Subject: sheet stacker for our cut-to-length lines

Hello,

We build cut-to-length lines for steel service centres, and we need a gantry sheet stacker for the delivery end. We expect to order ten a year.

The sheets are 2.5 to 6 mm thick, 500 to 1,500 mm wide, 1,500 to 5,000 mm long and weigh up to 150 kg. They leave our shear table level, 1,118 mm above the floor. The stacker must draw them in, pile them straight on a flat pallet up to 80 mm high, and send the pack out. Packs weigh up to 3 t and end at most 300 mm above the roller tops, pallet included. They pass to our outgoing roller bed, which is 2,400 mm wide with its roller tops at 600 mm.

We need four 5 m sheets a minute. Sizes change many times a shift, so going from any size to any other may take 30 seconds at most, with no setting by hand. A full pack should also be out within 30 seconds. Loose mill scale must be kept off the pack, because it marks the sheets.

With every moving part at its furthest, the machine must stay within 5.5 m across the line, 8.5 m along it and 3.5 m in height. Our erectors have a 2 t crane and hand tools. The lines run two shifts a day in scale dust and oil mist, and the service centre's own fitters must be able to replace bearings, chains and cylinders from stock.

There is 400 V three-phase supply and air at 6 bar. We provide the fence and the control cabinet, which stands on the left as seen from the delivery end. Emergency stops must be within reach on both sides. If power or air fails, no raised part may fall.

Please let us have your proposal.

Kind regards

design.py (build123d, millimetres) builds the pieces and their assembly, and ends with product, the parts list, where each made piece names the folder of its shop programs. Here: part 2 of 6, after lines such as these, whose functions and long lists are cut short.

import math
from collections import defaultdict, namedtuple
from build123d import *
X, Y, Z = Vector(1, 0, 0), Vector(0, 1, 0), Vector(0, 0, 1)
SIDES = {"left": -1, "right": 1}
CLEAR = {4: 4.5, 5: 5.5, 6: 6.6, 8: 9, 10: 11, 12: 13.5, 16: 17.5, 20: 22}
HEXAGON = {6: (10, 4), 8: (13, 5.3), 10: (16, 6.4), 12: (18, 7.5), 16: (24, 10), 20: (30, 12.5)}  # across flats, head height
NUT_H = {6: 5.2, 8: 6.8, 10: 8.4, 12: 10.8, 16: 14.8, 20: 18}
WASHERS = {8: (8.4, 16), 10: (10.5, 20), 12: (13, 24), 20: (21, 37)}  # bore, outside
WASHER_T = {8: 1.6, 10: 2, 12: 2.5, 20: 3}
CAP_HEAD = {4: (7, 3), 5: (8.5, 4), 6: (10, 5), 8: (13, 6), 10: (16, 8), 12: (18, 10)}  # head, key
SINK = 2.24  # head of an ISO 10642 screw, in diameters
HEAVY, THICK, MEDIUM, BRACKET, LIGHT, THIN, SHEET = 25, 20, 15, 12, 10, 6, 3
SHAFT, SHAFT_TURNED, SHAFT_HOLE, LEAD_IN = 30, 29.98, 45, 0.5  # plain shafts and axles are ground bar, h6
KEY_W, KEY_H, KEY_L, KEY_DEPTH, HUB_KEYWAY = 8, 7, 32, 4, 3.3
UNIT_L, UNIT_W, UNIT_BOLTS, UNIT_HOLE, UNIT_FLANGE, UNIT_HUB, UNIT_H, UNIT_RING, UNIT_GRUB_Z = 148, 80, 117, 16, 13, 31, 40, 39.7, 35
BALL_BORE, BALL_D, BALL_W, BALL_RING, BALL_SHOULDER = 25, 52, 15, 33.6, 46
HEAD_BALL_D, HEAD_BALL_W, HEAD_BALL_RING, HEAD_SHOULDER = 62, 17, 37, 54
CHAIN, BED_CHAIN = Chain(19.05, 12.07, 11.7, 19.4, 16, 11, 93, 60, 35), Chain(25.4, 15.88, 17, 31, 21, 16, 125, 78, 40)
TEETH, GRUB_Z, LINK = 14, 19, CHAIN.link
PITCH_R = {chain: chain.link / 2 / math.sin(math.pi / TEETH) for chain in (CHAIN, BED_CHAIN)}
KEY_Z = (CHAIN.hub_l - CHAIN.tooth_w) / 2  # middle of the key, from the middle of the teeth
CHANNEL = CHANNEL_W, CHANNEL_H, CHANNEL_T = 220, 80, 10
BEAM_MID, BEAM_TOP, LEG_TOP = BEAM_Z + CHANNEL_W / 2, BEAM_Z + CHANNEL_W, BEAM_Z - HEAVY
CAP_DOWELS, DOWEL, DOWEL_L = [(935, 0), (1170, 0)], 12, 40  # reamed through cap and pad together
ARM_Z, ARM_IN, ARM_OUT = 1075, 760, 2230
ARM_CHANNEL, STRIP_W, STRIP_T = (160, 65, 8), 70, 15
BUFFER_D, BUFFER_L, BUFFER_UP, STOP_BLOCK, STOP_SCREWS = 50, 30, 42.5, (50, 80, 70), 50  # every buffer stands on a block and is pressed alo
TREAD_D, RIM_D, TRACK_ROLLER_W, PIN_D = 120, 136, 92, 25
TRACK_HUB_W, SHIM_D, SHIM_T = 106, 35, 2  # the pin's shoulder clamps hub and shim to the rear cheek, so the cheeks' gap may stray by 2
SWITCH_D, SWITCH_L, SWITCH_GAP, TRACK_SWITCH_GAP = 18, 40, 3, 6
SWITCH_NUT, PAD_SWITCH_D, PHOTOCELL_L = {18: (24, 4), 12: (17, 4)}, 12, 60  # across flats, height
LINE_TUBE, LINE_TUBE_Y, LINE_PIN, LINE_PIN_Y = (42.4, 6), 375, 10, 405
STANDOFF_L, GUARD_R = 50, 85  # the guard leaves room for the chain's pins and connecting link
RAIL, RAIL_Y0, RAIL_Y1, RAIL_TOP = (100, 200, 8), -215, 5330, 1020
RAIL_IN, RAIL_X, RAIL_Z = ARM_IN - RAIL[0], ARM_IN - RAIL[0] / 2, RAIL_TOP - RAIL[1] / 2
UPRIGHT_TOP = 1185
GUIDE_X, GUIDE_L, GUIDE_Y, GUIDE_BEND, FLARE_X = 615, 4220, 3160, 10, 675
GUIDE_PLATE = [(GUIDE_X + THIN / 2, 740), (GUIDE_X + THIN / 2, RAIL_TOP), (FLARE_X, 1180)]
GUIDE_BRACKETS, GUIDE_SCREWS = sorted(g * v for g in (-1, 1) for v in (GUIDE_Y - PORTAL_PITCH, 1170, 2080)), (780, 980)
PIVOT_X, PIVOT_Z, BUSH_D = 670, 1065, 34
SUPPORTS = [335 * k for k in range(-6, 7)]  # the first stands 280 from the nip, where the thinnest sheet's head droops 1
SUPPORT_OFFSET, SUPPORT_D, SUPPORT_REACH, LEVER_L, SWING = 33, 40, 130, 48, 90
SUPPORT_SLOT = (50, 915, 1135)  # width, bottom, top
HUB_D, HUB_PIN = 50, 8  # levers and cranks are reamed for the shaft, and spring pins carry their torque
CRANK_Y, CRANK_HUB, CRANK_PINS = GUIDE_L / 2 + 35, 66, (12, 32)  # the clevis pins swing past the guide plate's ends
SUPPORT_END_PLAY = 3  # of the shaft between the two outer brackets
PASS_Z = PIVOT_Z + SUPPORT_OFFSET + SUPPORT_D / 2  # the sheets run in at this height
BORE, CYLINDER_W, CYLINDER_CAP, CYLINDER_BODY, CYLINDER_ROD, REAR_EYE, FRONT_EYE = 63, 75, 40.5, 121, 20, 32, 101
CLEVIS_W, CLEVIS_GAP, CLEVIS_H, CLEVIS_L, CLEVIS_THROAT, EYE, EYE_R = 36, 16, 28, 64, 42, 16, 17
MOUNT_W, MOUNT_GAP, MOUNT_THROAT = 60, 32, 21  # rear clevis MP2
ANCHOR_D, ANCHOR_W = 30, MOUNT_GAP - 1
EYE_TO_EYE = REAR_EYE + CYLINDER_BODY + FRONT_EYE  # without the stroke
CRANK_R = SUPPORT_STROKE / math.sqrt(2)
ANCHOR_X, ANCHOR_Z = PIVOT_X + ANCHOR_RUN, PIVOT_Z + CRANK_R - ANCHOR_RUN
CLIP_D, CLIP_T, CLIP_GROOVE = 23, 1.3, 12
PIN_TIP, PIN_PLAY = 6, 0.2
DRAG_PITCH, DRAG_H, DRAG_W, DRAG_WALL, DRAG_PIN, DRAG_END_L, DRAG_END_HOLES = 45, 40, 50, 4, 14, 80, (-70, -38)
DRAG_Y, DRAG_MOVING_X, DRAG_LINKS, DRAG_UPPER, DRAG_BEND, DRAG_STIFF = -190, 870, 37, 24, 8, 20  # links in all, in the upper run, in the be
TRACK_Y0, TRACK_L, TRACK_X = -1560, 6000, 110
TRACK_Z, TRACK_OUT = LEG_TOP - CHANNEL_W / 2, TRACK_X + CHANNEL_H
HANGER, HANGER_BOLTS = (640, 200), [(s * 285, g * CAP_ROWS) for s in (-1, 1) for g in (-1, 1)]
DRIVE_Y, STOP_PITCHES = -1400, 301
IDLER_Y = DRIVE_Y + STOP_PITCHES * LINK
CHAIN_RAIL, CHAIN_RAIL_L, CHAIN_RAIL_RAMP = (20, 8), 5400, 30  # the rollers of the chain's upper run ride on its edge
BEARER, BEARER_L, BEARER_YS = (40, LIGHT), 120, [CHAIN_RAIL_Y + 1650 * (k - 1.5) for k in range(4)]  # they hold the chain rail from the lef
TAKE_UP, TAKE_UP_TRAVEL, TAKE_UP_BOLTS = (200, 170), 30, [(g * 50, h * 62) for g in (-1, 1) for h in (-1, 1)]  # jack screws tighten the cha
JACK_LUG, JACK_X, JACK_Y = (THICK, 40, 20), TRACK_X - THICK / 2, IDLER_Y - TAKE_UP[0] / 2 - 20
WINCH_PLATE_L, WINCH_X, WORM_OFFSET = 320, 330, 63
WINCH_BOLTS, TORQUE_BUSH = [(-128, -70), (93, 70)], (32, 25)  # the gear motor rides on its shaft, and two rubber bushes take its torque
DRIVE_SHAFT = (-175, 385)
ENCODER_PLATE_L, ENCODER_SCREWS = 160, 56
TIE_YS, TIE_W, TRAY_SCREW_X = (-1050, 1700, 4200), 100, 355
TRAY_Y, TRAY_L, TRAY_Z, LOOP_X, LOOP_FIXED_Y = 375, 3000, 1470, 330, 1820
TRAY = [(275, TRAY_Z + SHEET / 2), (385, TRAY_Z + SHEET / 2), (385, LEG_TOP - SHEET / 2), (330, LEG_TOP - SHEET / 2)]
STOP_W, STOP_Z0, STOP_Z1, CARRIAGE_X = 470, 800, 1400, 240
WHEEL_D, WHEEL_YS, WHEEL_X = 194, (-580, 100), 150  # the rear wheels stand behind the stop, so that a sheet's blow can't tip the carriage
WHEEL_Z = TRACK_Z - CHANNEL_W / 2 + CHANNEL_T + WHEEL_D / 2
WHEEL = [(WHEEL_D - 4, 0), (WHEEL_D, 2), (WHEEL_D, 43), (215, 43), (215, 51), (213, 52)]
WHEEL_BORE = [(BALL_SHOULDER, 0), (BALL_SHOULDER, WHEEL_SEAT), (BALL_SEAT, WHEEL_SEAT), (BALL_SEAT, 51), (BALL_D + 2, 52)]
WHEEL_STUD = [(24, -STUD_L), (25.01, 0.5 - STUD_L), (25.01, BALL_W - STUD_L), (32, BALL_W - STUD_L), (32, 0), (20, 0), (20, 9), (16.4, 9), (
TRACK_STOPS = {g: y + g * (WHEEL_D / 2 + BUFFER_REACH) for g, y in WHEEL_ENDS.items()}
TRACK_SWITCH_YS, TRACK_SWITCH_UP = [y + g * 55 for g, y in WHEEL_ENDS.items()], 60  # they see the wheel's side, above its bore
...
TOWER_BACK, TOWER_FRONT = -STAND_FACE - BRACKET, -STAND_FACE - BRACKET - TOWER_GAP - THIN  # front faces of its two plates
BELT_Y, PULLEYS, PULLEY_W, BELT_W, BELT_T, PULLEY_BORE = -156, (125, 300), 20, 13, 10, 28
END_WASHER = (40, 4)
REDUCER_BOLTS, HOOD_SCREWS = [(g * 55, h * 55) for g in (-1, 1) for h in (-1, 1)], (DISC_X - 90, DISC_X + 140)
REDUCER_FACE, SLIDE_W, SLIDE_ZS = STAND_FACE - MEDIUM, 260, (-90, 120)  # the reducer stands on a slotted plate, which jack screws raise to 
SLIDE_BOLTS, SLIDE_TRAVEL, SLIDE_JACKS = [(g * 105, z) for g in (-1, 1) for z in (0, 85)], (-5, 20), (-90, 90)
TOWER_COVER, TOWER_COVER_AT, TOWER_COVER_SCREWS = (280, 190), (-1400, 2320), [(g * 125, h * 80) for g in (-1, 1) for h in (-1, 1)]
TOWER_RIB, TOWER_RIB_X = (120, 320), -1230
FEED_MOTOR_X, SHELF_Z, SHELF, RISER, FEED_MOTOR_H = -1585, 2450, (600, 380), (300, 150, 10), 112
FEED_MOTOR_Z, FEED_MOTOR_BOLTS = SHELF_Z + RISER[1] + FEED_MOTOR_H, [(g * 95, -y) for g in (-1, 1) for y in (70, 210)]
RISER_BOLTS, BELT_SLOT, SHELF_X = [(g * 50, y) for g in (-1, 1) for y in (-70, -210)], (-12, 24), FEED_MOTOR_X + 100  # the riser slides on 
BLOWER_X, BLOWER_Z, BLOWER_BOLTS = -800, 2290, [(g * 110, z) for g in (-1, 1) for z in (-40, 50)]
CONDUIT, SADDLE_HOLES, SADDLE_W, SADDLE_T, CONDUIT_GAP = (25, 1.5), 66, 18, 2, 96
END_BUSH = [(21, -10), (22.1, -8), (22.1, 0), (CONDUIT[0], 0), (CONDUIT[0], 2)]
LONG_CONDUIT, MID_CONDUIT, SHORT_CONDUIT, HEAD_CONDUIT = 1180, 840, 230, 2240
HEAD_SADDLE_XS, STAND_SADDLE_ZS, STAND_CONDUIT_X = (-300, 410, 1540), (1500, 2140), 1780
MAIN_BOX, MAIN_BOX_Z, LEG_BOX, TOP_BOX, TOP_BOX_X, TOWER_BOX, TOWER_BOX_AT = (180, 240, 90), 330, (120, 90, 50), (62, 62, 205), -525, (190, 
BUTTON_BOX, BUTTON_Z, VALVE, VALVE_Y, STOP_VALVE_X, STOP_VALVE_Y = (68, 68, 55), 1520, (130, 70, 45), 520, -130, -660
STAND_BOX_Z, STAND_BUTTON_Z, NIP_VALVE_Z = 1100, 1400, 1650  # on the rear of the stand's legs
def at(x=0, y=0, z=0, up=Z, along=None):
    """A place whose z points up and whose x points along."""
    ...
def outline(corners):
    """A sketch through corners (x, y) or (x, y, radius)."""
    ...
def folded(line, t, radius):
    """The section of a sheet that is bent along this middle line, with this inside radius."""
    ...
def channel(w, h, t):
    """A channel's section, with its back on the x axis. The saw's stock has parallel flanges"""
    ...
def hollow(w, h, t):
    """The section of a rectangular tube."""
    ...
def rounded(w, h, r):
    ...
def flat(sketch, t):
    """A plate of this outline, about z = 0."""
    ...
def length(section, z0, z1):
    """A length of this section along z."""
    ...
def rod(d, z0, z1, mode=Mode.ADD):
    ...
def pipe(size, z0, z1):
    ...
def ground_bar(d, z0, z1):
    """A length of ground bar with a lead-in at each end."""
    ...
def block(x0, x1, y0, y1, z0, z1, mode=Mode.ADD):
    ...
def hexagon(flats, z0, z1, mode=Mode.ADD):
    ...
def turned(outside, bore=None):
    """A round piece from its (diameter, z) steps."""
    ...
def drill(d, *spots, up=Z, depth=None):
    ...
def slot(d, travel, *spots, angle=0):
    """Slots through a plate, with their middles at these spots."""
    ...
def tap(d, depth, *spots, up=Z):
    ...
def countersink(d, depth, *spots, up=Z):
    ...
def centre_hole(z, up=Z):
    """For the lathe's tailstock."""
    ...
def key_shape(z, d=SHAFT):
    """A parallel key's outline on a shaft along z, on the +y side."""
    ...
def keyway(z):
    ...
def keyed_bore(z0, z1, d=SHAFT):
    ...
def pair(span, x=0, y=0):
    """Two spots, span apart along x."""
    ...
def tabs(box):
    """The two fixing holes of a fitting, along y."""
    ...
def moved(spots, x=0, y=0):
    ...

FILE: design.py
def make_upright_gusset():
    with BuildPart() as gusset:
        flat(outline([(RAIL_IN + 5, RAIL_TOP), (ARM_IN - THICK, RAIL_TOP), (ARM_IN - THICK, UPRIGHT_TOP), (ARM_IN - THICK - 20, UPRIGHT_TOP), (RAIL_IN + 5, RAIL_TOP + 20)]), MEDIUM)
    return gusset.part


def make_upper_shelf():
    with BuildPart() as shelf:
        block(RAIL_IN + 30, DRAG_MOVING_X - 25, -DRAG_W / 2, DRAG_W / 2, -LIGHT / 2, LIGHT / 2)
        drill(CLEAR[6], *[(DRAG_MOVING_X + u, 0) for u in DRAG_END_HOLES])
    return shelf.part


def make_guide_bracket():
    """The six brackets of a rail are reamed in line, and tapped through the guide plate's holes, after welding."""
    face, top = GUIDE_X + THIN, GUIDE_PLATE[-1][1] - 8
    with BuildPart() as bracket:
        flat(outline([(face, 750), (RAIL_IN, 750), (RAIL_IN, RAIL_TOP), (ARM_IN - THICK, RAIL_TOP), (ARM_IN - THICK, top), (FLARE_X + 3, top), (face, RAIL_TOP - 8)]), THICK)
        drill(BUSH_D, (PIVOT_X, PIVOT_Z))
        tap(6, 16, *[(face, z, 0) for z in GUIDE_SCREWS], up=-X)
    return bracket.part


def flare(z):
    """How far above the guide plate's bend the height z lies, along the plate."""
    (x0, z0), (x1, z1) = GUIDE_PLATE[1:]
    return (z - z0) / (z1 - z0) * math.hypot(x1 - x0, z1 - z0)


def make_guide_plate():
    (x0, z0), (x1, z1) = GUIDE_PLATE[1:]
    width, bottom, top = SUPPORT_SLOT
    slope = Vector(x1 - x0, z1 - z0).normalized()
    end, square = Vector(x0, z0) + slope * flare(top), Z.cross(slope) * 20
    slot = outline([(x0 - 20, bottom), (x0 + 30, bottom), tuple(end - square)[:2], tuple(end + square)[:2], (x0 - 20, top)])
    with BuildPart() as plate:
        flat(folded(GUIDE_PLATE, THIN, GUIDE_BEND), GUIDE_L)
        for y in SUPPORTS:
            extrude(slot.moved(Pos(0, 0, y)), amount=width / 2, both=True, mode=Mode.SUBTRACT)
        countersink(6, THIN, *[(GUIDE_X, z, y) for y in GUIDE_BRACKETS for z in GUIDE_SCREWS], up=-X)
    return plate.part


SLEEVE_L = CRANK_Y - MEDIUM / 2 - GUIDE_BRACKETS[-1] - THICK / 2 - SUPPORT_END_PLAY / 2
SLEEVE_Y = CRANK_Y - MEDIUM / 2 - SLEEVE_L


def make_support_shaft():
    with BuildPart() as shaft:
        ground_bar(SHAFT, -CRANK_Y - 20, CRANK_Y + 20)
        drill(HUB_PIN, *[(0, 0, y) for y in (*SUPPORTS, *(g * (SLEEVE_Y + v) for g in (-1, 1) for v in CRANK_PINS))], up=Y)
    return shaft.part


def make_support_lever():
    """The support shaft is at the origin."""
    with BuildPart() as lever:
        with BuildSketch():
            Circle(HUB_D / 2)
            Rectangle(LEVER_L, HUB_D / 2, align=Align.MAX)
        extrude(amount=HEAVY / 2, both=True)
        drill(SHAFT, (0, 0))
        drill(HUB_PIN, (0, 0, 0), up=Y)
        drill(12, (-SUPPORT_OFFSET, 0, 0), up=Y)
    return lever.part


def make_support_crank():
    with BuildPart() as crank:
        with BuildSketch():
            Circle(CRANK_HUB / 2)
            with Locations((0, CRANK_R / 2)):
                SlotCenterToCenter(CRANK_R, 2 * EYE_R, rotation=90)
        extrude(amount=MEDIUM / 2, both=True)
        drill(SHAFT, (0, 0))
        drill(EYE, (0, CRANK_R))
    return crank.part


def make_support_sleeve():
    """The crank's hub; its free end locates the shaft on a bracket."""
    with BuildPart() as sleeve:
        rod(HUB_D, 0, SLEEVE_L)
        drill(SHAFT, (0, 0))
        drill(HUB_PIN, *[(0, 0, z) for z in CRANK_PINS], up=Y)
    return sleeve.part


def anchor_plate(corners, eye):
    """A plate with a saddle in its edge, in which a cylinder's anchor eye is welded."""
    flat(outline(corners), MEDIUM)
    drill(ANCHOR_D, eye)


def make_anchor_eye():
    with BuildPart() as eye:
        rod(ANCHOR_D, -ANCHOR_W / 2, ANCHOR_W / 2)
        drill(EYE, (0, 0))
    return eye.part


def make_cylinder_bracket():
    x, z = ANCHOR_X, ANCHOR_Z
    with BuildPart() as bracket:
        anchor_plate([(ARM_IN, 835), (x - 75, z - 85, 40), (x + 22, z - 85, 30), (x + 22, z), (x - 22, z), (x - 30, z - 35, 10), (x - 75, z - 25, 20), (ARM_IN, 935)], (x, z))
    return bracket.part


def clevis_pin(width):
    """The steps of a pin for a clevis of this width; its head lies on z = 0."""
    d, groove, tip = EYE - 0.05, -width - PIN_PLAY, -width - PIN_TIP
    return [(d - 2, tip), (d, tip + 1), (d, groove - CLIP_T - 0.05), (CLIP_GROOVE, groove - CLIP_T - 0.05), (CLIP_GROOVE, groove), (d, groove), (d, 0), (22, 0), (22, 3.5), (21, 4)]


def make_clevis_pin(width=CLEVIS_W):
    with BuildPart() as pin:
        turned(clevis_pin(width))
    return pin.part


# ---------------------------------------------------------------- track, carriage and end stop


def track_channel():
    length(channel(*CHANNEL), TRACK_Y0, TRACK_Y0 + TRACK_L)
    drill(SHAFT_HOLE, (0, 0, DRIVE_Y), up=Y)
    drill(CLEAR[12], *[(0, 0, DRIVE_Y + v) for v, _ in pair(UNIT_BOLTS)], *[(u, 0, IDLER_Y + v) for v, u in TAKE_UP_BOLTS], up=Y)
    countersink(10, CHANNEL_T, *[(u, 0, y) for y in TRACK_STOPS.values() for u, _ in pair(STOP_SCREWS)], up=-Y)


def make_right_track_channel():
    with BuildPart() as track:
        track_channel()
    return track.part


def make_left_track_channel():
    with BuildPart() as track:
        track_channel()
        drill(SWITCH_D, *[(-TRACK_SWITCH_UP, 0, y) for y in TRACK_SWITCH_YS], up=Y)
    return track.part


def make_hanger_plate():
    with BuildPart() as plate:
        Box(*HANGER, HEAVY)
        drill(CLEAR[16], *HANGER_BOLTS)
    return plate.part


def make_track_tie():
    with BuildPart() as tie:
        block(20 - TRACK_OUT, TRAY[1][0], -TIE_W / 2, TIE_W / 2, -LIGHT / 2, LIGHT / 2)
        drill(CLEAR[8], *[(TRAY_SCREW_X, v) for v, _ in pair(TIE_W / 2)])
    return tie.part


def make_chain_rail():
    """A flat bar on edge, along x, with a ramp at each end."""
    high, thick = CHAIN_RAIL
    end, ramp = CHAIN_RAIL_L / 2, high / math.tan(math.radians(CHAIN_RAIL_RAMP))
    with BuildPart() as rail:
        flat(outline([(-end, 0), (end, 0), (end - ramp, high), (ramp - end, high)]), thick)
    return rail.part


def make_chain_rail_bearer():
    with BuildPart() as bearer:
        Box(BEARER_L, *BEARER)
    return bearer.part


def make_winch_plate():
    with BuildPart() as plate:
        Box(WINCH_PLATE_L, CHANNEL_W, MEDIUM)
        drill(SHAFT_HOLE, (0, 0))
        drill(12, *WINCH_BOLTS)
        drill(36, *pair(UNIT_BOLTS))  # for the socket that tightens the bearing's bolts
    return plate.part


def make_encoder_plate():
    with BuildPart() as plate:
        Box(ENCODER_PLATE_L + 80, CHANNEL_W, LIGHT)
        drill(SHAFT_HOLE, (0, 0))
        drill(6, *[(0, v) for _, v in tabs((0, ENCODER_SCREWS))])
        drill(36, *pair(UNIT_BOLTS))
    return plate.part


def make_drive_shaft():
    with BuildPart() as shaft:
        ground_bar(SHAFT, *DRIVE_SHAFT)
        keyway(KEY_Z)
        keyway(WINCH_X)
        tap(8, 14, (0, 0, DRIVE_SHAFT[0]), up=-Z)
    return shaft.part


def make_idler_shaft():
    with BuildPart() as shaft:
        ground_bar(SHAFT, MEDIUM + 2 - TRACK_X, TRACK_X - MEDIUM - 2)
        keyway(KEY_Z)
    return shaft.part


def make_take_up_plate():
    with BuildPart() as plate:
        Box(*TAKE_UP, MEDIUM)
        drill(12, *pair(UNIT_BOLTS))
        slot(CLEAR[12], TAKE_UP_TRAVEL, *moved(TAKE_UP_BOLTS, -5))
    return plate.part


def make_jack_lug():
    with BuildPart() as lug:
        Box(*JACK_LUG)
        drill(8, (0, 0))
    return lug.part


def make_cable_tray():
    with BuildPart() as tray:
        flat(folded(TRAY, SHEET, SHEET), TRAY_L)
        drill(CLEAR[8], *[(TRAY_SCREW_X, LEG_TOP, TRAY_Y - y - v) for y in TIE_YS[:2] for v, _ in pair(TIE_W / 2)], up=Y, depth=SHEET)
        drill(CLEAR[6], *[(x, TRAY_Z + SHEET, TRAY_Y - LOOP_FIXED_Y) for x, _ in pair(SADDLE_HOLES, LOOP_X)], up=Y, depth=SHEET)
    return tray.part


def make_carriage_side():
    with BuildPart() as side:
        flat(outline(CARRIAGE_SIDE), MEDIUM)
        drill(20.4, *[(y, WHEEL_Z) for y in WHEEL_YS])
        drill(CLEAR[10], (HINGE_Y, HINGE_Z))
    return side.part


def make_carriage_deck():
    with BuildPart() as deck:
        block(-CARRIAGE_X, CARRIAGE_X, DECK_Y0, DECK_Y1, -MEDIUM / 2, MEDIUM / 2)
        with BuildSketch():
            with Locations((LIFT_X + 45, -410)):
                RectangleRounded(140, 440, 15)  # for the cylinder's hoses
        extrude(amount=MEDIUM, both=True, mode=Mode.SUBTRACT)
        drill(6, *moved(tabs(VALVE), STOP_VALVE_X, STOP_VALVE_Y))
    return deck.part


def make_carriage_shelf():
    with BuildPart() as shelf:
        block(CARRIAGE_X + MEDIUM, LOOP_X + 45, -25, 25, -LIGHT / 2, LIGHT / 2)
        drill(6, *pair(SADDLE_HOLES, LOOP_X))
    return shelf.part


def make_lift_anchor():
    y, z = LIFT_ANCHOR_Y, LIFT_Z
    with BuildPart() as anchor:
        anchor_plate([(y - 75, DECK_TOP), (y + 8, DECK_TOP), (y + 19, z), (y - 24, z)], (y, z))
    return anchor.part


def make_chain_comb():
    """The chain's pitch line is y = 0; the teeth stand between its inner plates."""
    half, seat, tip, foot = COMB_TEETH * LINK / 2, CHAIN.roller / 2 + 0.15, CHAIN.high / 2 - 1, DECK_TOP - COMB_Z
    with BuildPart() as comb:
        with BuildSketch():
            add(outline([(-COMB_FOOT / 2, foot), (COMB_FOOT / 2, foot), (half, -2 * seat), (half, tip), (-half, tip), (-half, -2 * seat)]))
            with GridLocations(LINK, 0, COMB_TEETH + 1, 1):
                Circle(seat, mode=Mode.SUBTRACT)
                Polygon((-seat, 0), (seat, 0), (seat + 1.5, tip), (-seat - 1.5, tip), align=None, mode=Mode.SUBTRACT)
        extrude(amount=LIGHT / 2, both=True)
    return comb.part


def make_chain_post():
    with BuildPart() as post:
        Box(*CHAIN_POST, CLAMP_Z - DECK_TOP, align=(Align.CENTER, Align.CENTER, Align.MAX))
        tap(8, 18, *CLAMP_SCREWS)
    return post.part


def make_keeper_block():
    with BuildPart() as keeper:
        Box(*KEEPER, TRACK_Z - CHANNEL_W / 2 - KEEPER_GAP - DECK_TOP, align=(Align.CENTER, Align.CENTER, Align.MIN))
    return keeper.part


def make_chain_clamp():
    """It lies on the post, and reaches over the chain."""
    wide, long = CHAIN_POST
    with BuildPart() as clamp:
        block(-wide / 2, CHAIN.wide / 2 - CHAIN_POST_X, -long / 2, long / 2, -BRACKET / 2, BRACKET / 2)
        drill(CLEAR[8], *CLAMP_SCREWS)
    return clamp.part


def make_carriage_wheel():
    with BuildPart() as wheel:
        turned(WHEEL, WHEEL_BORE)
    return wheel.part


def make_wheel_stud():
    with BuildPart() as stud:
        turned(WHEEL_STUD)
    return stud.part


def make_stop_plate():
    with BuildPart() as plate:
        flat(outline([(-STOP_W / 2, STOP_Z0, 35), (STOP_W / 2, STOP_Z0, 35), (STOP_W / 2, STOP_Z1), (-STOP_W / 2, STOP_Z1)]), THICK)
        drill(GUIDE_SEAT, *RODS)
        drill(PAD_SWITCH_D, PAD_SWITCH)
        tap(8, DAMPER_STUDS[0] + 2, (0, PASS_Z, -THICK / 2), up=-Z)
    return plate.part


def make_stop_ear():
    with BuildPart() as ear:
        flat(outline([(THICK / 2, HINGE_Z - 110), (HINGE_Y + 35, HINGE_Z - 30, 30), (HINGE_Y + 35, HINGE_Z + 35, 30), (THICK / 2, HINGE_Z + 35)]), THICK)
        drill(BUSH_SEAT, (HINGE_Y, HINGE_Z))
    return ear.part


def make_lift_lever():
    y, z, half = LIFT_Y, LIFT_Z, THICK / 2
    with BuildPart() as lever:
        flat(outline([(half, STOP_Z1 - 110), (half + 24, STOP_Z1 - 100), (half + 24, STOP_Z1 + 15, 30), (y + 1, z + 25, 15), (y - 25, z + 1, 15), (-half, STOP_Z1 + 4), (-half, STOP_Z1), (half, STOP_Z1)]), MEDIUM)
        drill(EYE, (y, z))
    return lever.part


def make_stop_axle():
    with BuildPart() as axle:
        ground_bar(ROD_D, -CARRIAGE_X, CARRIAGE_X)
        tap(10, 24, (0, 0, CARRIAGE_X))
        tap(10, 24, (0, 0, -CARRIAGE_X), up=-Z)
    return axle.part


def make_stop_bush():
    with BuildPart() as bush:
        turned(STOP_BUSH, STOP_BUSH_BORE)
    return bush.part


def make_guide_sleeve():
    with BuildPart() as sleeve:
        turned(GUIDE_SLEEVE)
        drill(ROD_BUSH[0], (0, 0))
    return sleeve.part


def make_stop_rod():
    with BuildPart() as shaft:
        ground_bar(ROD_GROUND, 0, ROD_L)
        tap(12, 24, (0, 0, 0), up=-Z)
        tap(12, 24, (0, 0, ROD_L))
    return shaft.part


def make_stop_washer():
    with BuildPart() as washer:
        turned(STOP_WASHER, STOP_WASHER_BORE)
    return washer.part


def make_stop_spring():
    """The coil is drawn as the sleeve that it fills"""
    with BuildPart() as spring:
        pipe((SPRING_D, SPRING_WIRE), 0, SPRING_L)
    return spring.part


PAD_SIDE = [(PAD_W / 2, PAD_Z0, 20), (PAD_W / 2, WAIST_Z - (PAD_W - PAD_WAIST) / 2, 20), (PAD_WAIST / 2, WAIST_Z, 20), (PAD_WAIST / 2, PAD_Z1, 20)]
PAD = PAD_SIDE + [(-x, z, r) for x, z, r in PAD_SIDE[::-1]]


def make_pad_plate():
    """Its bolts are tightened with the rods in their bushes, which lines the rods up."""
    with BuildPart() as plate:
        flat(outline(PAD), MEDIUM)
        drill(CLEAR[12], *RODS)
        drill(CLEAR[8], (0, PASS_Z))
    return plate.part


def make_pad_face():
    with BuildPart() as face:
        flat(outline(PAD), MEDIUM)
        drill(PAD_HOLE, *RODS, (0, PASS_Z))
    return face.part


# ---------------------------------------------------------------- roller conveyor


SECTION_YS = [ROLLER_PITCH * (k - (SECTION_ROLLERS - 1) / 2) for k in range(SECTION_ROLLERS)]


def bed_channel(side):
    """The channel of one side; its x points up on the right and down on the left."""
    length(channel(*BED_CHANNEL), 1 - SECTION_L / 2, SECTION_L / 2 - 1)
    drill(CLEAR[12], *[(side * (ROLLER_Z - BED_Z), 0, y) for y in SECTION_YS], up=Y)
    drill(8, *[(-side * BED_CHANNEL[0] / 2, TRESTLE[0] / 2, y + v) for y in TRESTLES for v in BED_CAP_BOLTS], up=X * -side, depth=BED_CHANNEL[2])


def make_right_bed_channel():
    with BuildPart() as side:
        bed_channel(1)
    return side.part


def make_left_bed_channel():
    with BuildPart() as side:
        bed_channel(-1)
        drill(6, *[(-BED_CHANNEL[0] / 2, BED_XS[-1] - COVER_SCREW_X, y) for y in COVER_SCREWS], up=X, depth=BED_CHANNEL[2])
        drill(6, *[(BED_Z - PAN_SCREW_Z, 0, y) for y in COVER_SCREWS], up=Y)
    return side.part


def make_bed_foot():
    with BuildPart() as foot:
        Box(*BED_FOOT, BRACKET)
        fillet(foot.edges().filter_by(Axis.Z), 10)
        drill(CLEAR[16], *pair(BED_ANCHORS))
    return foot.part


def make_bed_leg():
    with BuildPart() as leg:
        length(hollow(*TRESTLE), BRACKET, BED_UNDER - LIGHT)
        drill(8, (0, TRESTLE[1] / 2, 60), up=Y, depth=TRESTLE[2])  # vent
    return leg.part


def make_bed_cap():
    with BuildPart() as cap:
        Box(TRESTLE[0], BED_CAP_L, LIGHT)
        slot(CLEAR[8], BED_CAP_SLOT, *[(0, v) for v in BED_CAP_BOLTS])
    return cap.part


def make_axle_cradle():
    wide, below, above = CRADLE
    with BuildPart() as cradle:
        block(-wide / 2, wide / 2, -below, above, -THIN / 2, THIN / 2)
        slot(AXLE_SPACER[0] + 0.3, 2 * above, (0, above), angle=90)
    return cradle.part


def make_bed_tie():
    with BuildPart() as tie:
        length(hollow(*TRESTLE), BED_XS[-1], BED_XS[1])
        drill(8, (0, -TRESTLE[1] / 2, 0), up=Y, depth=TRESTLE[2])  # vent
    return tie.part


def make_bed_drive_plate():
    shift = Vector(0, -BED_TAKE_UP / 2).rotate(Axis.Z, BED_SLANT)
    with BuildPart() as plate:
        flat(outline([(-130, -140, 20), (130, -140, 20), (130, BED_RIM - BED_DRIVE_Z), (-130, BED_RIM - BED_DRIVE_Z)]), MEDIUM)
        slot(72, BED_TAKE_UP, shift, angle=90 + BED_SLANT)
        slot(CLEAR[12], BED_TAKE_UP, *moved(BED_DRIVE_BOLTS, shift.X, shift.Y), angle=90 + BED_SLANT)
        drill(36, *[(ROLLER_Y0 + k * ROLLER_PITCH - BED_DRIVE_Y, ROLLER_Z - BED_DRIVE_Z) for k in (0, 1)])  # for the socket that tightens the axles
    return plate.part


def make_bed_end_plate():
    with BuildPart() as plate:
        block(BED_XS[-1] - BED_CHANNEL[1], BED_XS[-1] - 15, BED_UNDER, COVER_TOP + 5, -THIN / 2, THIN / 2)
        drill(6, *DRIVE_GUARD_SCREWS)
    return plate.part


def make_bed_rear_plate():
    with BuildPart() as plate:
        block(BED_XS[-1] - BED_CHANNEL[1], SKIRT_X + 2, BED_UNDER, COVER_TOP + 5, -THIN / 2, THIN / 2)
    return plate.part


def make_drive_guard():
    with BuildPart() as guard:
        flat(folded(DRIVE_GUARD, SHEET, SHEET), DRIVE_GUARD_L)
    return guard.part


def make_drive_guard_face():
    (x0, z1), (_, z0), (x1, _) = DRIVE_GUARD
    left, right, top = DRIVE_GUARD_SCREWS[0][0] - 8, SKIRT_X + 2, COVER_TOP + 5
    with BuildPart() as face:
        flat(outline([(x1, z0 - 4), (x0 + 4, z0 - 4, 5), (x0 + 4, z1), (right, z1), (right, top, 5), (left, top), (left, BED_UNDER), (x1, BED_UNDER)]), SHEET)
        drill(CLEAR[6], *DRIVE_GUARD_SCREWS)
    return face.part


def make_drive_guard_back():
    (x0, _), (_, z0), (x1, _) = DRIVE_GUARD
    step = BED_XS[-1] + 2 * SHEET
    with BuildPart() as back:
        flat(outline([(x1, z0 - 4), (x0 + 4, z0 - 4, 5), (x0 + 4, PAN_Z - 4), (step, PAN_Z - 4), (step, BED_UNDER - 2), (x1, BED_UNDER - 2)]), SHEET)
    return back.part


def skirted(line):
    """A folded sheet along one section of the conveyor, whose last flange is notched round the rollers."""
    flat(folded(line, SHEET, SHEET), SECTION_L - 4)
    drill(SKIRT_NOTCH, *[(SKIRT_X, ROLLER_Z, y) for y in SECTION_YS], up=X, depth=SHEET)


def screw_row(x, z, up):
    """A hole in the middle of a cover or pan, and a slot toward each end."""
    first, middle, last = COVER_SCREWS
    drill(CLEAR[6], (x, z, middle), up=up, depth=SHEET)
    with BuildSketch(Plane((x, z, 0), x_dir=Z, z_dir=up)) as slots:
        with Locations((first, 0), (last, 0)):
            SlotCenterToCenter(COVER_SLOT, CLEAR[6])
    extrude(slots.sketch, amount=SHEET, both=True, mode=Mode.SUBTRACT)


def make_chain_pan():
    with BuildPart() as pan:
        skirted(PAN)
        screw_row(BED_XS[-1], PAN_SCREW_Z, X)
    return pan.part

def make_front_chain_pan():
    width, long, offset = PAN_WINDOW
    with BuildPart() as pan:
        add(make_chain_pan())
        with Locations((-ROLLER_L / 2 - CHAIN_ROWS[1], PAN_Z, -SECTION_YS[0] - offset)):
            Box(width, 2 * (PAN_Z - PAN_WINDOW_Z), long, mode=Mode.SUBTRACT)
    return pan.part


def make_chain_cover():
    with BuildPart() as cover:
        skirted(COVER)
        screw_row(COVER_SCREW_X, BED_RIM, Y)
    return cover.part


def make_roller_tube():
    with BuildPart() as tube:
        pipe(ROLLER, -ROLLER_L / 2, ROLLER_L / 2)
    return tube.part


def make_roller_hub():
    with BuildPart() as hub:
        turned(ROLLER_HUB, ROLLER_HUB_BORE)
    return hub.part


def make_axle_spacer():
    with BuildPart() as spacer:
        pipe(AXLE_SPACER, 0, AXLE_SPACER_L)
    return spacer.part


def make_roller_axle():
    with BuildPart() as axle:
        ground_bar(BALL_BORE, BED_XS[-1], BED_XS[1])
        tap(12, 22, (0, 0, BED_XS[1]))
        tap(12, 22, (0, 0, BED_XS[-1]), up=-Z)
    return axle.part


# ---------------------------------------------------------------- infeed stand


def stand_leg(side, fittings):
    """Its -x wall is the inner one; the fittings (box, z) are screwed to its rear."""
    length(hollow(*STAND_LEG), HEAVY, STAND_TOP - THICK)
    drill(6, *[(0, side * STAND_FACE, z + v) for box, z in fittings for _, v in tabs(box)], up=Y * side, depth=STAND_LEG[2])


def make_right_stand_leg():
    with BuildPart() as leg:
        stand_leg(1, [(LEG_BOX, STAND_BOX_Z), (BUTTON_BOX, STAND_BUTTON_Z), (VALVE, NIP_VALVE_Z)])
        drill(10, *[(-STAND_LEG[0] / 2, y, DUCT_Z + z) for y, z in DUCT_BOLTS], up=X, depth=STAND_LEG[2])
        drill(6, *[(STAND_CONDUIT_X - STAND_X + u, -STAND_FACE, z) for z in STAND_SADDLE_ZS for u, _ in pair(SADDLE_HOLES)], up=Y, depth=STAND_LEG[2])
    return leg.part


def make_left_stand_leg():
    with BuildPart() as leg:
        stand_leg(-1, [(BUTTON_BOX, STAND_BUTTON_Z)])
        drill(6, *[(-STAND_LEG[0] / 2, y, FEED_GUARD_Z + z) for y, z in FEED_GUARD_SCREWS], up=X, depth=STAND_LEG[2])
    return leg.part


def make_stand_cap():
    with BuildPart() as cap:
        Box(*STAND_LEG[:2], THICK)
    return cap.part


def make_head_plate():
    with BuildPart() as plate:
        flat(outline(HEAD_BEAM), LIGHT)
        drill(80, *LIFTING_EYES)
        drill(10, *moved(BLOWER_BOLTS, BLOWER_X, BLOWER_Z))
        drill(6, *moved(SIGN_SCREWS, *SIGN_AT))
    return plate.part


def make_sign_plate():
    with BuildPart() as plate:
        flat(rounded(*SIGN, 8), SHEET)
        drill(CLEAR[6], *SIGN_SCREWS)
    return plate.part


def make_head_cleat():
    with BuildPart() as cleat:
        Box(*CLEAT, HEAVY)
        drill(CLEAR[16], *CLEAT_BOLTS)
    return cleat.part


def make_head_strip():
    with BuildPart() as strip:
        block(HEAD_X0, HEAD_X1, -STAND_FACE, STAND_FACE, -LIGHT / 2, LIGHT / 2)
        drill(6, *[(x, -50 + v) for x in HEAD_SADDLE_XS for v, _ in pair(SADDLE_HOLES)])
        drill(12, *HEAD_STUDS)
    return strip.part


def make_duct_post():
    with BuildPart() as post:
        length(hollow(*DUCT_POST), DUCT_Z - DUCT_FLANGE_H / 2, STAND_TOP)
        drill(10, *[(DUCT_POST[0] / 2, y, DUCT_Z + z) for y, z in DUCT_BOLTS], up=X, depth=DUCT_POST[2])
    return post.part


def make_cross_member():
    with BuildPart() as member:
        length(hollow(*DUCT), DUCT_X0 + MEDIUM, STAND_IN - MEDIUM)
        drill(8, *[(-DUCT[0] / 2, z, x + u) for x in BAND_XS for u, z in BAND_SCREWS], up=X, depth=DUCT[2])
    return member.part


def make_member_pad():
    with BuildPart() as pad:
        Box(*MEMBER_PAD, MEDIUM)
    return pad.part


def make_member_lug():
    with BuildPart() as lug:
        Box(*MEMBER_LUG, HEAVY)
    return lug.part


def make_member_band():
    with BuildPart() as band:
        Box(BAND_W, DUCT[1], LIGHT)
        drill(CLEAR[8], *BAND_SCREWS)
    return band.part


def make_member_flange():
    with BuildPart() as flange:
        Box(2 * STAND_FACE, DUCT_FLANGE_H, MEDIUM)
        drill(CLEAR[10], *DUCT_BOLTS)
        drill(12, (0, 0))  # vent
    return flange.part


def make_stand_tie():
    with BuildPart() as tie:
        length(hollow(*STAND_TIE), -STAND_X, STAND_X)
    return tie.part


def make_air_pipe():
    with BuildPart() as tube:
        pipe(AIR_PIPE, -STAND_IN, STAND_IN)
        drill(8, *[(-AIR_PIPE[0] / 2, 0, x) for x in NOZZLES], up=X, depth=2 * AIR_PIPE[1])
        drill(AIR_INLET, (-AIR_PIPE[0] / 2, 0, AIR_INLET_X), up=X, depth=AIR_PIPE[0] / 2)
    return tube.part


def make_hose_stub():
    with BuildPart() as stub:
        pipe((AIR_INLET, 2), 22, STUB_END)
    return stub.part


def make_back_stop():
    with BuildPart() as plate:
        block(-BACK_STOP_W / 2, BACK_STOP_W / 2, *BACK_STOP_ZS, -THIN / 2, THIN / 2)
        drill(20, *[(x, AIR_PIPE_Z) for x in NOZZLES])
    return plate.part


NIP_REAR, NIP_ARM_H = NIP_PIVOT_Y + 30, 90


def make_roll_plate():
    front, low, high = -SPROCKET_GUARD[0][0] - 10, SPROCKET_GUARD_ZS[0] - 2 * THIN, FEED_ZS[1] + NIP_ARM_H / 2
    with BuildPart() as plate:
        flat(outline([(y, z, 15) for y, z in ((front, low), (NIP_REAR, low), (NIP_REAR, high), (front, high))]), HEAVY)
        drill(12, *pair(UNIT_BOLTS, 0, FEED_ZS[0]))
        drill(16, (NIP_PIVOT_Y, FEED_ZS[1]))
        drill(6, *[(g * y, z) for g in (-1, 1) for y, z in SPROCKET_GUARD_SCREWS])
    return plate.part


def make_nip_arm():
    """The roll's axis is at the origin."""
    front = -UNIT_L / 2 - 10
    with BuildPart() as arm:
        flat(rounded(NIP_REAR - front, NIP_ARM_H, 15).moved(Pos((NIP_REAR + front) / 2, 0)), THICK)
        slot(SHAFT + 6, 60, (0, -30), angle=90)
        drill(12, *pair(UNIT_BOLTS))
        drill(PIVOT_D, (NIP_PIVOT_Y, 0))
    return arm.part


def make_nip_lever():
    """The roll's axis is at the origin."""
    y, z, _ = NIP_EYE
    with BuildPart() as lever:
        flat(outline([(y - EYE_R, z + EYE_R, 15), (y - EYE_R, z - EYE_R, 15), (NIP_TIE_Y - 42, 20, 15), (NIP_TIE_Y - 38, -36, 25), (NIP_TIE_Y, -36), (NIP_TIE_Y, 55, 20)]), MEDIUM)
        drill(LINE_TUBE[0], (NIP_TIE_Y, 0))
        drill(EYE, (y, z))
    return lever.part


def make_nip_anchor():
    y, z = NIP_ANCHOR.X, FEED_ZS[1] + NIP_ANCHOR.Y
    front, foot = -STAND_FACE - STAND_TIE[0], STAND_TIE_Z + STAND_TIE[1] / 2
    with BuildPart() as anchor:
        anchor_plate([(front + 10, foot), (-STAND_FACE - 10, foot), (-55, z, 15), (y + 24, z), (y + 24, z + 50, 20), (-110, z + 50, 30)], (y, z))
    return anchor.part


def make_nip_tie():
    with BuildPart() as tie:
        pipe(LINE_TUBE, -NIP_X, NIP_X)
    return tie.part


def make_feed_roll():
    with BuildPart() as tube:
        rod(FEED_D, -FEED_L / 2, FEED_L / 2)
        drill(FEED_TUBE[0] - 2 * FEED_TUBE[1], (0, 0))
        for s in SIDES.values():
            drill(FEED_SEAT_D, (0, 0, s * FEED_L / 2), up=Z * s, depth=PLUG_L + 2)
    return tube.part


def make_roll_cover():
    with BuildPart() as cover:
        pipe((ROLL_COVER_D, ROLL_COVER_T), -ROLL_COVER_L / 2, ROLL_COVER_L / 2)
    return cover.part


def make_feed_journal():
    with BuildPart() as journal:
        turned(FEED_JOURNAL)
        centre_hole(JOURNAL_L)
    return journal.part


JOURNAL_KEY_Z = -FEED_CHAIN_X - FEED_L / 2 + KEY_Z


def make_keyed_journal():
    with BuildPart() as journal:
        turned(FEED_JOURNAL)
        centre_hole(JOURNAL_L)
        keyway(JOURNAL_KEY_Z)
    return journal.part


def make_feed_guard():
    with BuildPart() as guard:
        flat(folded(FEED_GUARD, SHEET, SHEET), FEED_GUARD_L)
        drill(CLEAR[6], *[(u, 0, z) for u, z in FEED_GUARD_SCREWS], up=Y)
    return guard.part


def sprocket_guard(g):
    """The front (1) or rear (-1) half, drawn at its height."""
    (low, high), deep, top = SPROCKET_GUARD_ZS, SPROCKET_GUARD_ARM_DEEP[g], SPROCKET_GUARD[-1][1]
    length(folded([(g * u, v) for u, v in SPROCKET_GUARD], SHEET, SHEET), low, high)
    block(-2 * top, 2 * top, 0, deep, SPROCKET_GUARD_ARM_Z, high, Mode.SUBTRACT)
    for wide, z0, z1 in SPROCKET_GUARD_JOURNALS:
        block(-wide, wide, deep, 2 * top, z0, z1, Mode.SUBTRACT)
    drill(CLEAR[6], *[(g * u, 0, z) for u, z in SPROCKET_GUARD_SCREWS], up=Y)


def make_front_sprocket_guard():
    with BuildPart() as guard:
        sprocket_guard(1)
    return guard.part


def make_rear_sprocket_guard():
    with BuildPart() as guard:
        sprocket_guard(-1)
    return guard.part


def make_guard_floor():
    (wide, _), (_, deep) = SPROCKET_GUARD[1], SPROCKET_GUARD[-1]
    with BuildPart() as floor:
        block(2 * SHEET - wide, wide - 2 * SHEET, 0, deep - SHEET, -THIN / 2, THIN / 2)
    return floor.part


def make_reducer_plate():
    """The worm's axis is at the origin, and the reducer lies on -z."""
    low, high = SLIDE_TRAVEL
    with BuildPart() as plate:
        block(-SLIDE_W / 2, SLIDE_W / 2, *SLIDE_ZS, -MEDIUM / 2, MEDIUM / 2)
        drill(SHAFT_HOLE, (0, 0))
        slot(CLEAR[12], high - low, *moved(SLIDE_BOLTS, 0, -(low + high) / 2), angle=90)
        countersink(10, MEDIUM, *[(x, z, MEDIUM / 2) for x, z in REDUCER_BOLTS])
    return plate.part


def make_tower_back():
    with BuildPart() as plate:
        top = DISC_Z + DISC_R + 5
        flat(outline([(TOWER_X0 + 120, STAND_TOP), (TOWER_X1, STAND_TOP), (TOWER_X1, DISC_Z + 10, 60), (DISC_X + 130, top, 150), (DISC_X - 110, top, 100), (DISC_X - 220, DISC_Z + TAIL_H + 5, 40),
                      (TAIL_X, DISC_Z + TAIL_H + 5), (TOWER_X0, DISC_Z + TAIL_H + 5, 10), (TOWER_X0, STAND_TOP + 160, 40)]), BRACKET)
        slot(SHAFT_HOLE, SLIDE_TRAVEL[1] - SLIDE_TRAVEL[0], (DISC_X, DISC_Z + sum(SLIDE_TRAVEL) / 2), angle=90)
        drill(12, *moved(SLIDE_BOLTS, DISC_X, DISC_Z))
    return plate.part


def make_tower_front():
    with BuildPart() as plate:
        flat(outline([(TOWER_X0 + 120, STAND_TOP), (TOWER_X1, STAND_TOP), (TOWER_X1, DISC_Z), (TAIL_X - 10, DISC_Z), (TAIL_X - 10, DISC_Z + 120, 10), (TOWER_X0 - 90, DISC_Z + 120, 10), (TOWER_X0 - 90, DISC_Z - 115, 10),
                      (TOWER_X0, DISC_Z - 160, 40), (TOWER_X0, STAND_TOP + 160, 40)]), THIN)
        drill(PULLEYS[0] + 15, (FEED_MOTOR_X, FEED_MOTOR_Z))
        drill(CLEAR[10], *[(x, z) for x in TOWER_WALL_XS for z in TOWER_SCREW_ZS])
        drill(6, *[(x, DISC_Z - 15) for x in HOOD_SCREWS], *moved(tabs(TOWER_BOX), *TOWER_BOX_AT), *moved(TOWER_COVER_SCREWS, *TOWER_COVER_AT))
        extrude(rounded(TOWER_COVER[0] - 60, TOWER_COVER[1] - 60, 15).moved(Pos(*TOWER_COVER_AT)), amount=THIN, both=True, mode=Mode.SUBTRACT)  # hand hole
    return plate.part


def make_tower_cover():
    with BuildPart() as cover:
        flat(rounded(*TOWER_COVER, 8), SHEET)
        drill(CLEAR[6], *TOWER_COVER_SCREWS)
    return cover.part


def make_tower_rib():
    deep, high = TOWER_RIB
    with BuildPart() as rib:
        flat(outline([(0, 0), (deep, 0), (deep, 15), (15, high), (0, high)]), LIGHT)
    return rib.part


def make_tower_wall():
    with BuildPart() as wall:
        block(-TOWER_GAP / 2, TOWER_GAP / 2, TOWER_WALL_Z, DISC_Z, -THICK / 2, THICK / 2)
        tap(10, 23, *[(-TOWER_GAP / 2, z, 0) for z in TOWER_SCREW_ZS], up=-X)
    return wall.part


HOOD_RIM_R, HOOD_RIM_W = DISC_R - 2 * SHEET, TOWER_GAP + THIN - 1
HOOD_RIM_ANGLE = 180 - round(math.degrees(math.asin(TAIL_H / DISC_R)))


def make_hood_face():
    """The large pulley's axis is at the origin."""
    with BuildPart() as face:
        with BuildSketch():
            Circle(DISC_R)
            Rectangle(DISC_X - TAIL_X, TAIL_H, align=(Align.MAX, Align.MIN))
            with Locations((0, -30)):
                Rectangle(3 * DISC_R, DISC_R, align=(Align.CENTER, Align.MAX), mode=Mode.SUBTRACT)
        extrude(amount=SHEET / 2, both=True)
        drill(CLEAR[6], *[(x - DISC_X, -15) for x in HOOD_SCREWS])
        drill(SHAFT_HOLE, (0, 12))  # sight hole over the pulley's hub
    return face.part


def make_hood_rim():
    with BuildPart() as rim:
        with BuildSketch(Plane.XZ):
            with Locations((HOOD_RIM_R + SHEET / 2, 0)):
                Rectangle(SHEET, HOOD_RIM_W)
        revolve(axis=Axis.Z, revolution_arc=HOOD_RIM_ANGLE)
    return rim.part


HOOD_TAIL = [(TAIL_X - DISC_X + 4, 0), (TAIL_X - DISC_X + 4, TAIL_H - 4), (-DISC_R + 18, TAIL_H - 4)]


def make_hood_tail():
    with BuildPart() as tail:
        flat(folded(HOOD_TAIL, SHEET, SHEET), HOOD_RIM_W)
    return tail.part


def make_motor_shelf():
    with BuildPart() as shelf:
        Box(*SHELF, MEDIUM)
        slot(CLEAR[10], BELT_SLOT[1] - BELT_SLOT[0], *moved(RISER_BOLTS, FEED_MOTOR_X - SHELF_X + sum(BELT_SLOT) / 2, SHELF[1] / 2 + FEED_MOTOR_Y - TOWER_FRONT))
    return shelf.part


def make_shelf_gusset():
    with BuildPart() as gusset:
        flat(outline([(0, 0), (300, 0), (300, 20), (20, 200), (0, 200)]), MEDIUM)
    return gusset.part


def make_motor_riser():
    with BuildPart() as riser:
        length(hollow(*RISER), 30, 250)
        drill(CLEAR[10], *[(x, RISER[1] / 2, -y) for x, y in FEED_MOTOR_BOLTS], up=Y, depth=RISER[2])
        drill(10, *[(x, -RISER[1] / 2, -y) for x, y in RISER_BOLTS], up=Y, depth=RISER[2])
    return riser.part


# ---------------------------------------------------------------- conduits


def make_head_conduit():
    with BuildPart() as conduit:
        pipe(CONDUIT, 0, HEAD_CONDUIT)
    return conduit.part


def make_long_conduit():
    with BuildPart() as conduit:
        pipe(CONDUIT, 0, LONG_CONDUIT)
    return conduit.part


def make_mid_conduit():
    with BuildPart() as conduit:
        pipe(CONDUIT, 0, MID_CONDUIT)
    return conduit.part


def make_short_conduit():
    with BuildPart() as conduit:
        pipe(CONDUIT, 0, SHORT_CONDUIT)
    return conduit.part


# ---------------------------------------------------------------- bought parts


def shank(d, long):
    return [(d - 1.2, -long), (d, 0.6 - long), (d, 0)]


def make_bolt(d, long):
    with BuildPart() as bolt:
        turned(shank(d, long))
        hexagon(HEXAGON[d][0], 0, HEXAGON[d][1])
    return bolt.part


def make_cap_screw(d, long):
    head, key = CAP_HEAD[d]
    with BuildPart() as screw:
        turned([*shank(d, long), (head, 0), (head, d)])
        hexagon(key, 0.45 * d, d, Mode.SUBTRACT)
    return screw.part


def make_countersunk_screw(d, long):
    with BuildPart() as screw:
        turned([*shank(d, long)[:2], (d, (1 - SINK) * d / 2), (SINK * d, 0)])
        hexagon(round(0.62 * d), -0.44 * d, 0, Mode.SUBTRACT)
    return screw.part


def make_set_screw(d, long):
    with BuildPart() as screw:
        turned(shank(d, long))
        hexagon(d / 2, -d / 2, 0, Mode.SUBTRACT)
    return screw.part


def make_nut(d):
    with BuildPart() as nut:
        hexagon(HEXAGON[d][0], 0, NUT_H[d])
        Hole(d / 2)
    return nut.part


def ring(bore, d, t):
    pipe((d, (d - bore) / 2), 0, t)


def make_washer(d):
    with BuildPart() as washer:
        ring(*WASHERS[d], WASHER_T[d])
    return washer.part


def make_shim_ring():
    with BuildPart() as shim:
        ring(PIN_D + 0.1, SHIM_D, SHIM_T)
    return shim.part


def make_end_washer():
    with BuildPart() as washer:
        ring(WASHERS[10][0], *END_WASHER)
    return washer.part


def make_rod_bush():
    d, long = ROD_BUSH
    with BuildPart() as bush:
        ring(ROD_D + 0.06, d + 0.06, long)
    return bush.part


def make_torque_bush():
    """Its steel sleeves and the rubber between them are drawn as one"""
    d, long = TORQUE_BUSH
    with BuildPart() as bush:
        ring(CLEAR[12], d + 0.06, long)
    return bush.part


def make_damper():
    with BuildPart() as body:
        turned([*shank(8, DAMPER_STUDS[0]), (DAMPER_D, 0), (DAMPER_D, DAMPER_L - 2), (DAMPER_D - 4, DAMPER_L)])
        rod(DAMPER_ROD + 0.1, DAMPER_L - PAD_TRAVEL - 25, DAMPER_L, Mode.SUBTRACT)
    return body.part


DAMPER_END = ROD_L - THICK


def make_damper_rod():
    with BuildPart() as shaft:
        rod(DAMPER_ROD, DAMPER_L - 20, DAMPER_END)
        hexagon(17, DAMPER_END - 6, DAMPER_END)
        rod(8, DAMPER_END, DAMPER_END + DAMPER_STUDS[1])
    return shaft.part


def make_shoulder_screw():
    """Its shoulder ends at z = 0."""
    with BuildPart() as screw:
        turned([*shank(16, PIVOT_THREAD), (PIVOT_D - 0.05, 0), (PIVOT_D - 0.05, PIVOT_L), (30, PIVOT_L), (30, PIVOT_L + 14)])
        hexagon(10, PIVOT_L + 6, PIVOT_L + 14, Mode.SUBTRACT)
    return screw.part


def make_switch_nut(d=SWITCH_D):
    flats, high = SWITCH_NUT[d]
    with BuildPart() as nut:
        hexagon(flats, 0, high)
        Hole(d / 2)
    return nut.part


def make_end_bush():
    """The ribs on its spigot are drawn smooth"""
    with BuildPart() as bush:
        turned(END_BUSH, [(20.4, END_BUSH[0][1]), (20.4, 0), (22.4, END_BUSH[-1][1])])
    return bush.part


def make_dowel():
    with BuildPart() as dowel:
        turned([(9.6, 0), (DOWEL, 1.2), (DOWEL, DOWEL_L - 1.2), (9.6, DOWEL_L)])
    return dowel.part


def make_spring_pin(d, long):
    with BuildPart() as pin:
        pipe((d, d / 5), -long / 2, long / 2)
        block(0, d, -0.5, 0.5, -long / 2, long / 2, Mode.SUBTRACT)
    return pin.part


def make_clip():
    with BuildPart() as clip:
        pipe((CLIP_D, (CLIP_D - CLIP_GROOVE) / 2), 0, CLIP_T)
        block(0, CLIP_D, -5, 5, 0, CLIP_T, Mode.SUBTRACT)
    return clip.part


def make_key():
    with BuildPart() as key:
        extrude(key_shape(0), amount=KEY_H)
    return key.part


def make_standoff():
    with BuildPart() as standoff:
        hexagon(13, 0, STANDOFF_L)
        rod(8, -12, 0)
        drill(8, (0, 0, STANDOFF_L), depth=16)
    return standoff.part


def make_bearing_housing():
    with BuildPart() as housing:
        flat(outline([(-UNIT_L / 2 - 22, 0, 15), (0, -UNIT_W / 2 - 5, 40), (UNIT_L / 2 + 22, 0, 15), (0, UNIT_W / 2 + 5, 40)]).moved(Pos(0, 0, UNIT_FLANGE / 2)), UNIT_FLANGE)
        turned([(UNIT_W - 2, 0), (UNIT_W - 2, UNIT_FLANGE), (UNIT_W - 8, UNIT_HUB)])
        with Locations(at(0, 0, 22, up=-Y)):
            rod(7, 0, UNIT_W / 2 + 6)  # grease nipple
        drill(UNIT_RING + 0.1, (0, 0))
        drill(UNIT_HOLE, *pair(UNIT_BOLTS))
    return housing.part


def make_bearing_insert():
    with BuildPart() as insert:
        pipe((UNIT_RING, (UNIT_RING - SHAFT) / 2), 2, UNIT_H)
        drill(6, (0, UNIT_RING / 2, UNIT_GRUB_Z), up=Y, depth=8)
    return insert.part


def make_inner_ring(d=BALL_RING, wide=BALL_W):
    with BuildPart() as inner:
        ring(BALL_BORE, d, wide)
    return inner.part


def make_outer_ring(bore=BALL_RING, d=BALL_D, wide=BALL_W):
    with BuildPart() as outer:
        ring(bore + 0.1, d, wide)
    return outer.part


def sprocket_teeth(chain):
    """A roller's seat lies on +y."""
    seat = chain.roller / 2 + 0.15
    with BuildSketch() as teeth:
        Circle(chain.tip_d / 2)
        with PolarLocations(PITCH_R[chain], TEETH, 90):
            Circle(seat, mode=Mode.SUBTRACT)
            Polygon((-2.5, -seat + 0.6), (7, -seat - 3), (7, seat + 3), (-2.5, seat - 0.6), align=None, mode=Mode.SUBTRACT)
    return teeth.sketch


def make_sprocket(chain=CHAIN, bore=SHAFT):
    with BuildPart() as sprocket:
        flat(sprocket_teeth(chain), chain.tooth_w)
        rod(chain.hub_d, 0, chain.hub_l - chain.tooth_w / 2)
        keyed_bore(-chain.tooth_w, chain.hub_l, bore)
        drill(6, (0, chain.hub_d / 2, GRUB_Z), up=Y, depth=chain.hub_d / 2)
    return sprocket.part


def make_sprocket_head():
    """The roller's tube ends at z = 0."""
    with BuildPart() as head:
        turned([(PLUG_D - 2, -HUB_L), (PLUG_D, 1 - HUB_L), (PLUG_D, 0), (80, 0), (80, HEAD_L)])
        for row in CHAIN_ROWS:
            flat(sprocket_teeth(BED_CHAIN).moved(Pos(0, 0, row)), BED_CHAIN.tooth_w)
        drill(HEAD_SHOULDER, (0, 0))
        drill(HEAD_BALL_D - 0.015, (0, 0, HEAD_L), depth=HEAD_BALL_W)
    return head.part


def make_chain(pitches, size=CHAIN):
    """An endless chain on two equal sprockets, at the origin and along x; its side plates are drawn as bands, and the long runs of the end stop's chain without rollers"""
    centres, r = pitches * size.link, PITCH_R[size]
    rollers = [(k * size.link, g * r) for k in range(1, pitches) for g in (-1, 1) if pitches != STOP_PITCHES]
    rollers += [(x + g * r * math.sin(2 * math.pi * k / TEETH), r * math.cos(2 * math.pi * k / TEETH)) for x, g in ((0, -1), (centres, 1)) for k in range(TEETH // 2 + 1)]
    with BuildPart() as chain:
        with BuildSketch():
            with Locations((centres / 2, 0)):
                SlotCenterToCenter(centres, 2 * r + size.high)
                SlotCenterToCenter(centres, 2 * r - size.high, mode=Mode.SUBTRACT)
        extrude(amount=size.wide / 2, both=True)
        block(-2 * r, centres + 2 * r, -2 * r, 2 * r, -size.inside / 2, size.inside / 2, Mode.SUBTRACT)
        with Locations(*rollers):
            Cylinder(size.roller / 2, size.inside)
    return chain.part


def make_track_roller_hub():
    with BuildPart() as hub:
        pipe((50, (50 - PIN_D) / 2), -TRACK_HUB_W / 2, TRACK_HUB_W / 2)
        pipe((70, 12), -TRACK_ROLLER_W / 4, TRACK_ROLLER_W / 4)
    return hub.part


def make_track_roller():
    w, groove = TRACK_ROLLER_W / 2, STRIP_W / 2 + 0.25
    with BuildPart() as tyre:
        turned([(RIM_D, -w), (RIM_D, -groove - 2), (TREAD_D, -groove), (TREAD_D, groove), (RIM_D, groove + 2), (RIM_D, w)],
               [(50.1, -w), (50.1, -w / 2 - 0.05), (70.1, -w / 2 - 0.05), (70.1, w / 2 + 0.05), (50.1, w / 2 + 0.05), (50.1, w)])
    return tyre.part


SUPPORT_L = SUPPORT_REACH - HUB_D / 2


def make_support_stud():
    with BuildPart() as stud:
        turned([(12, -20), (12, 0), (22, 0), (22, 5), (16, 5), (16, SUPPORT_L - 3), (20, SUPPORT_L - 3), (20, SUPPORT_L)])
        hexagon(8, SUPPORT_L - 6, SUPPORT_L, Mode.SUBTRACT)
    return stud.part


def make_support_roller():
    with BuildPart() as tyre:
        turned([(SUPPORT_D, 5.1), (SUPPORT_D, SUPPORT_L - 8), (SUPPORT_D - 10, SUPPORT_L - 3.1)], [(16.1, 5.1), (16.1, SUPPORT_L - 3.1)])
    return tyre.part


def make_support_bush():
    with BuildPart() as bush:
        pipe((BUSH_D + 0.06, (BUSH_D - SHAFT) / 2 - 0.02), -THICK / 2, THICK / 2)
    return bush.part


def cylinder_ports(stroke):
    return REAR_EYE + CYLINDER_CAP / 2, REAR_EYE + CYLINDER_BODY + stroke - CYLINDER_CAP / 2


def make_cylinder(stroke, pilot=0):
    """Its rear eye is at the origin, its ports face +x."""
    front = REAR_EYE + CYLINDER_BODY + stroke
    with BuildPart() as barrel:
        for z0, z1, w in ((MOUNT_THROAT, REAR_EYE + CYLINDER_CAP, CYLINDER_W), (REAR_EYE, front, CYLINDER_W - 4), (front - CYLINDER_CAP, front, CYLINDER_W)):
            length(rounded(w, w, 8), z0, z1)
        rod(45, front, front + 27)
        ear = outline([(-EYE, -EYE, EYE - 1), (EYE, -EYE, EYE - 1), (EYE, REAR_EYE), (-EYE, REAR_EYE)]).moved(Rot(90, 0, 0))
        for g in (-1, 1):
            extrude(ear.moved(Pos(0, g * MOUNT_GAP / 2, 0)), amount=(MOUNT_W - MOUNT_GAP) / 2, dir=Y * g)
        drill(EYE, (0, 0, 0), up=Y)
        with Locations(*[at(0, 0, z, up=X) for z in cylinder_ports(stroke)]):
            rod(20, 30, CYLINDER_W / 2 + 16)  # flow control with push-in fitting
        if pilot:  # check valve on the front port, with its pilot port on one side and its vent button on the other
            port = cylinder_ports(stroke)[1]
            block(36, 48, -14, pilot + 8, port - 12, port + 12)
            with Locations(at(0, pilot, port, up=X)):
                rod(12, 40, CYLINDER_W / 2 + 16)
            with Locations(at(42, 0, port, up=-Y)):
                rod(8, 10, 20)
        rod(BORE, REAR_EYE + CYLINDER_CAP, front - CYLINDER_CAP, Mode.SUBTRACT)
        rod(CYLINDER_ROD + 0.1, front - CYLINDER_CAP, front + 27, Mode.SUBTRACT)
    return barrel.part


def make_piston_rod(stroke):
    """Its eye is at the origin."""
    piston = REAR_EYE + CYLINDER_CAP - EYE_TO_EYE - stroke
    with BuildPart() as piston_rod:
        block(-CLEVIS_H / 2, CLEVIS_H / 2, -CLEVIS_W / 2, CLEVIS_W / 2, -CLEVIS_L, EYE)
        block(-CLEVIS_H, CLEVIS_H, -CLEVIS_GAP / 2, CLEVIS_GAP / 2, -CLEVIS_THROAT, EYE, Mode.SUBTRACT)
        drill(EYE, (0, 0, 0), up=Y)
        rod(CYLINDER_ROD, piston, -CLEVIS_L)
        rod(BORE - 0.1, piston, piston + CYLINDER_BODY - 2 * CYLINDER_CAP)
    return piston_rod.part
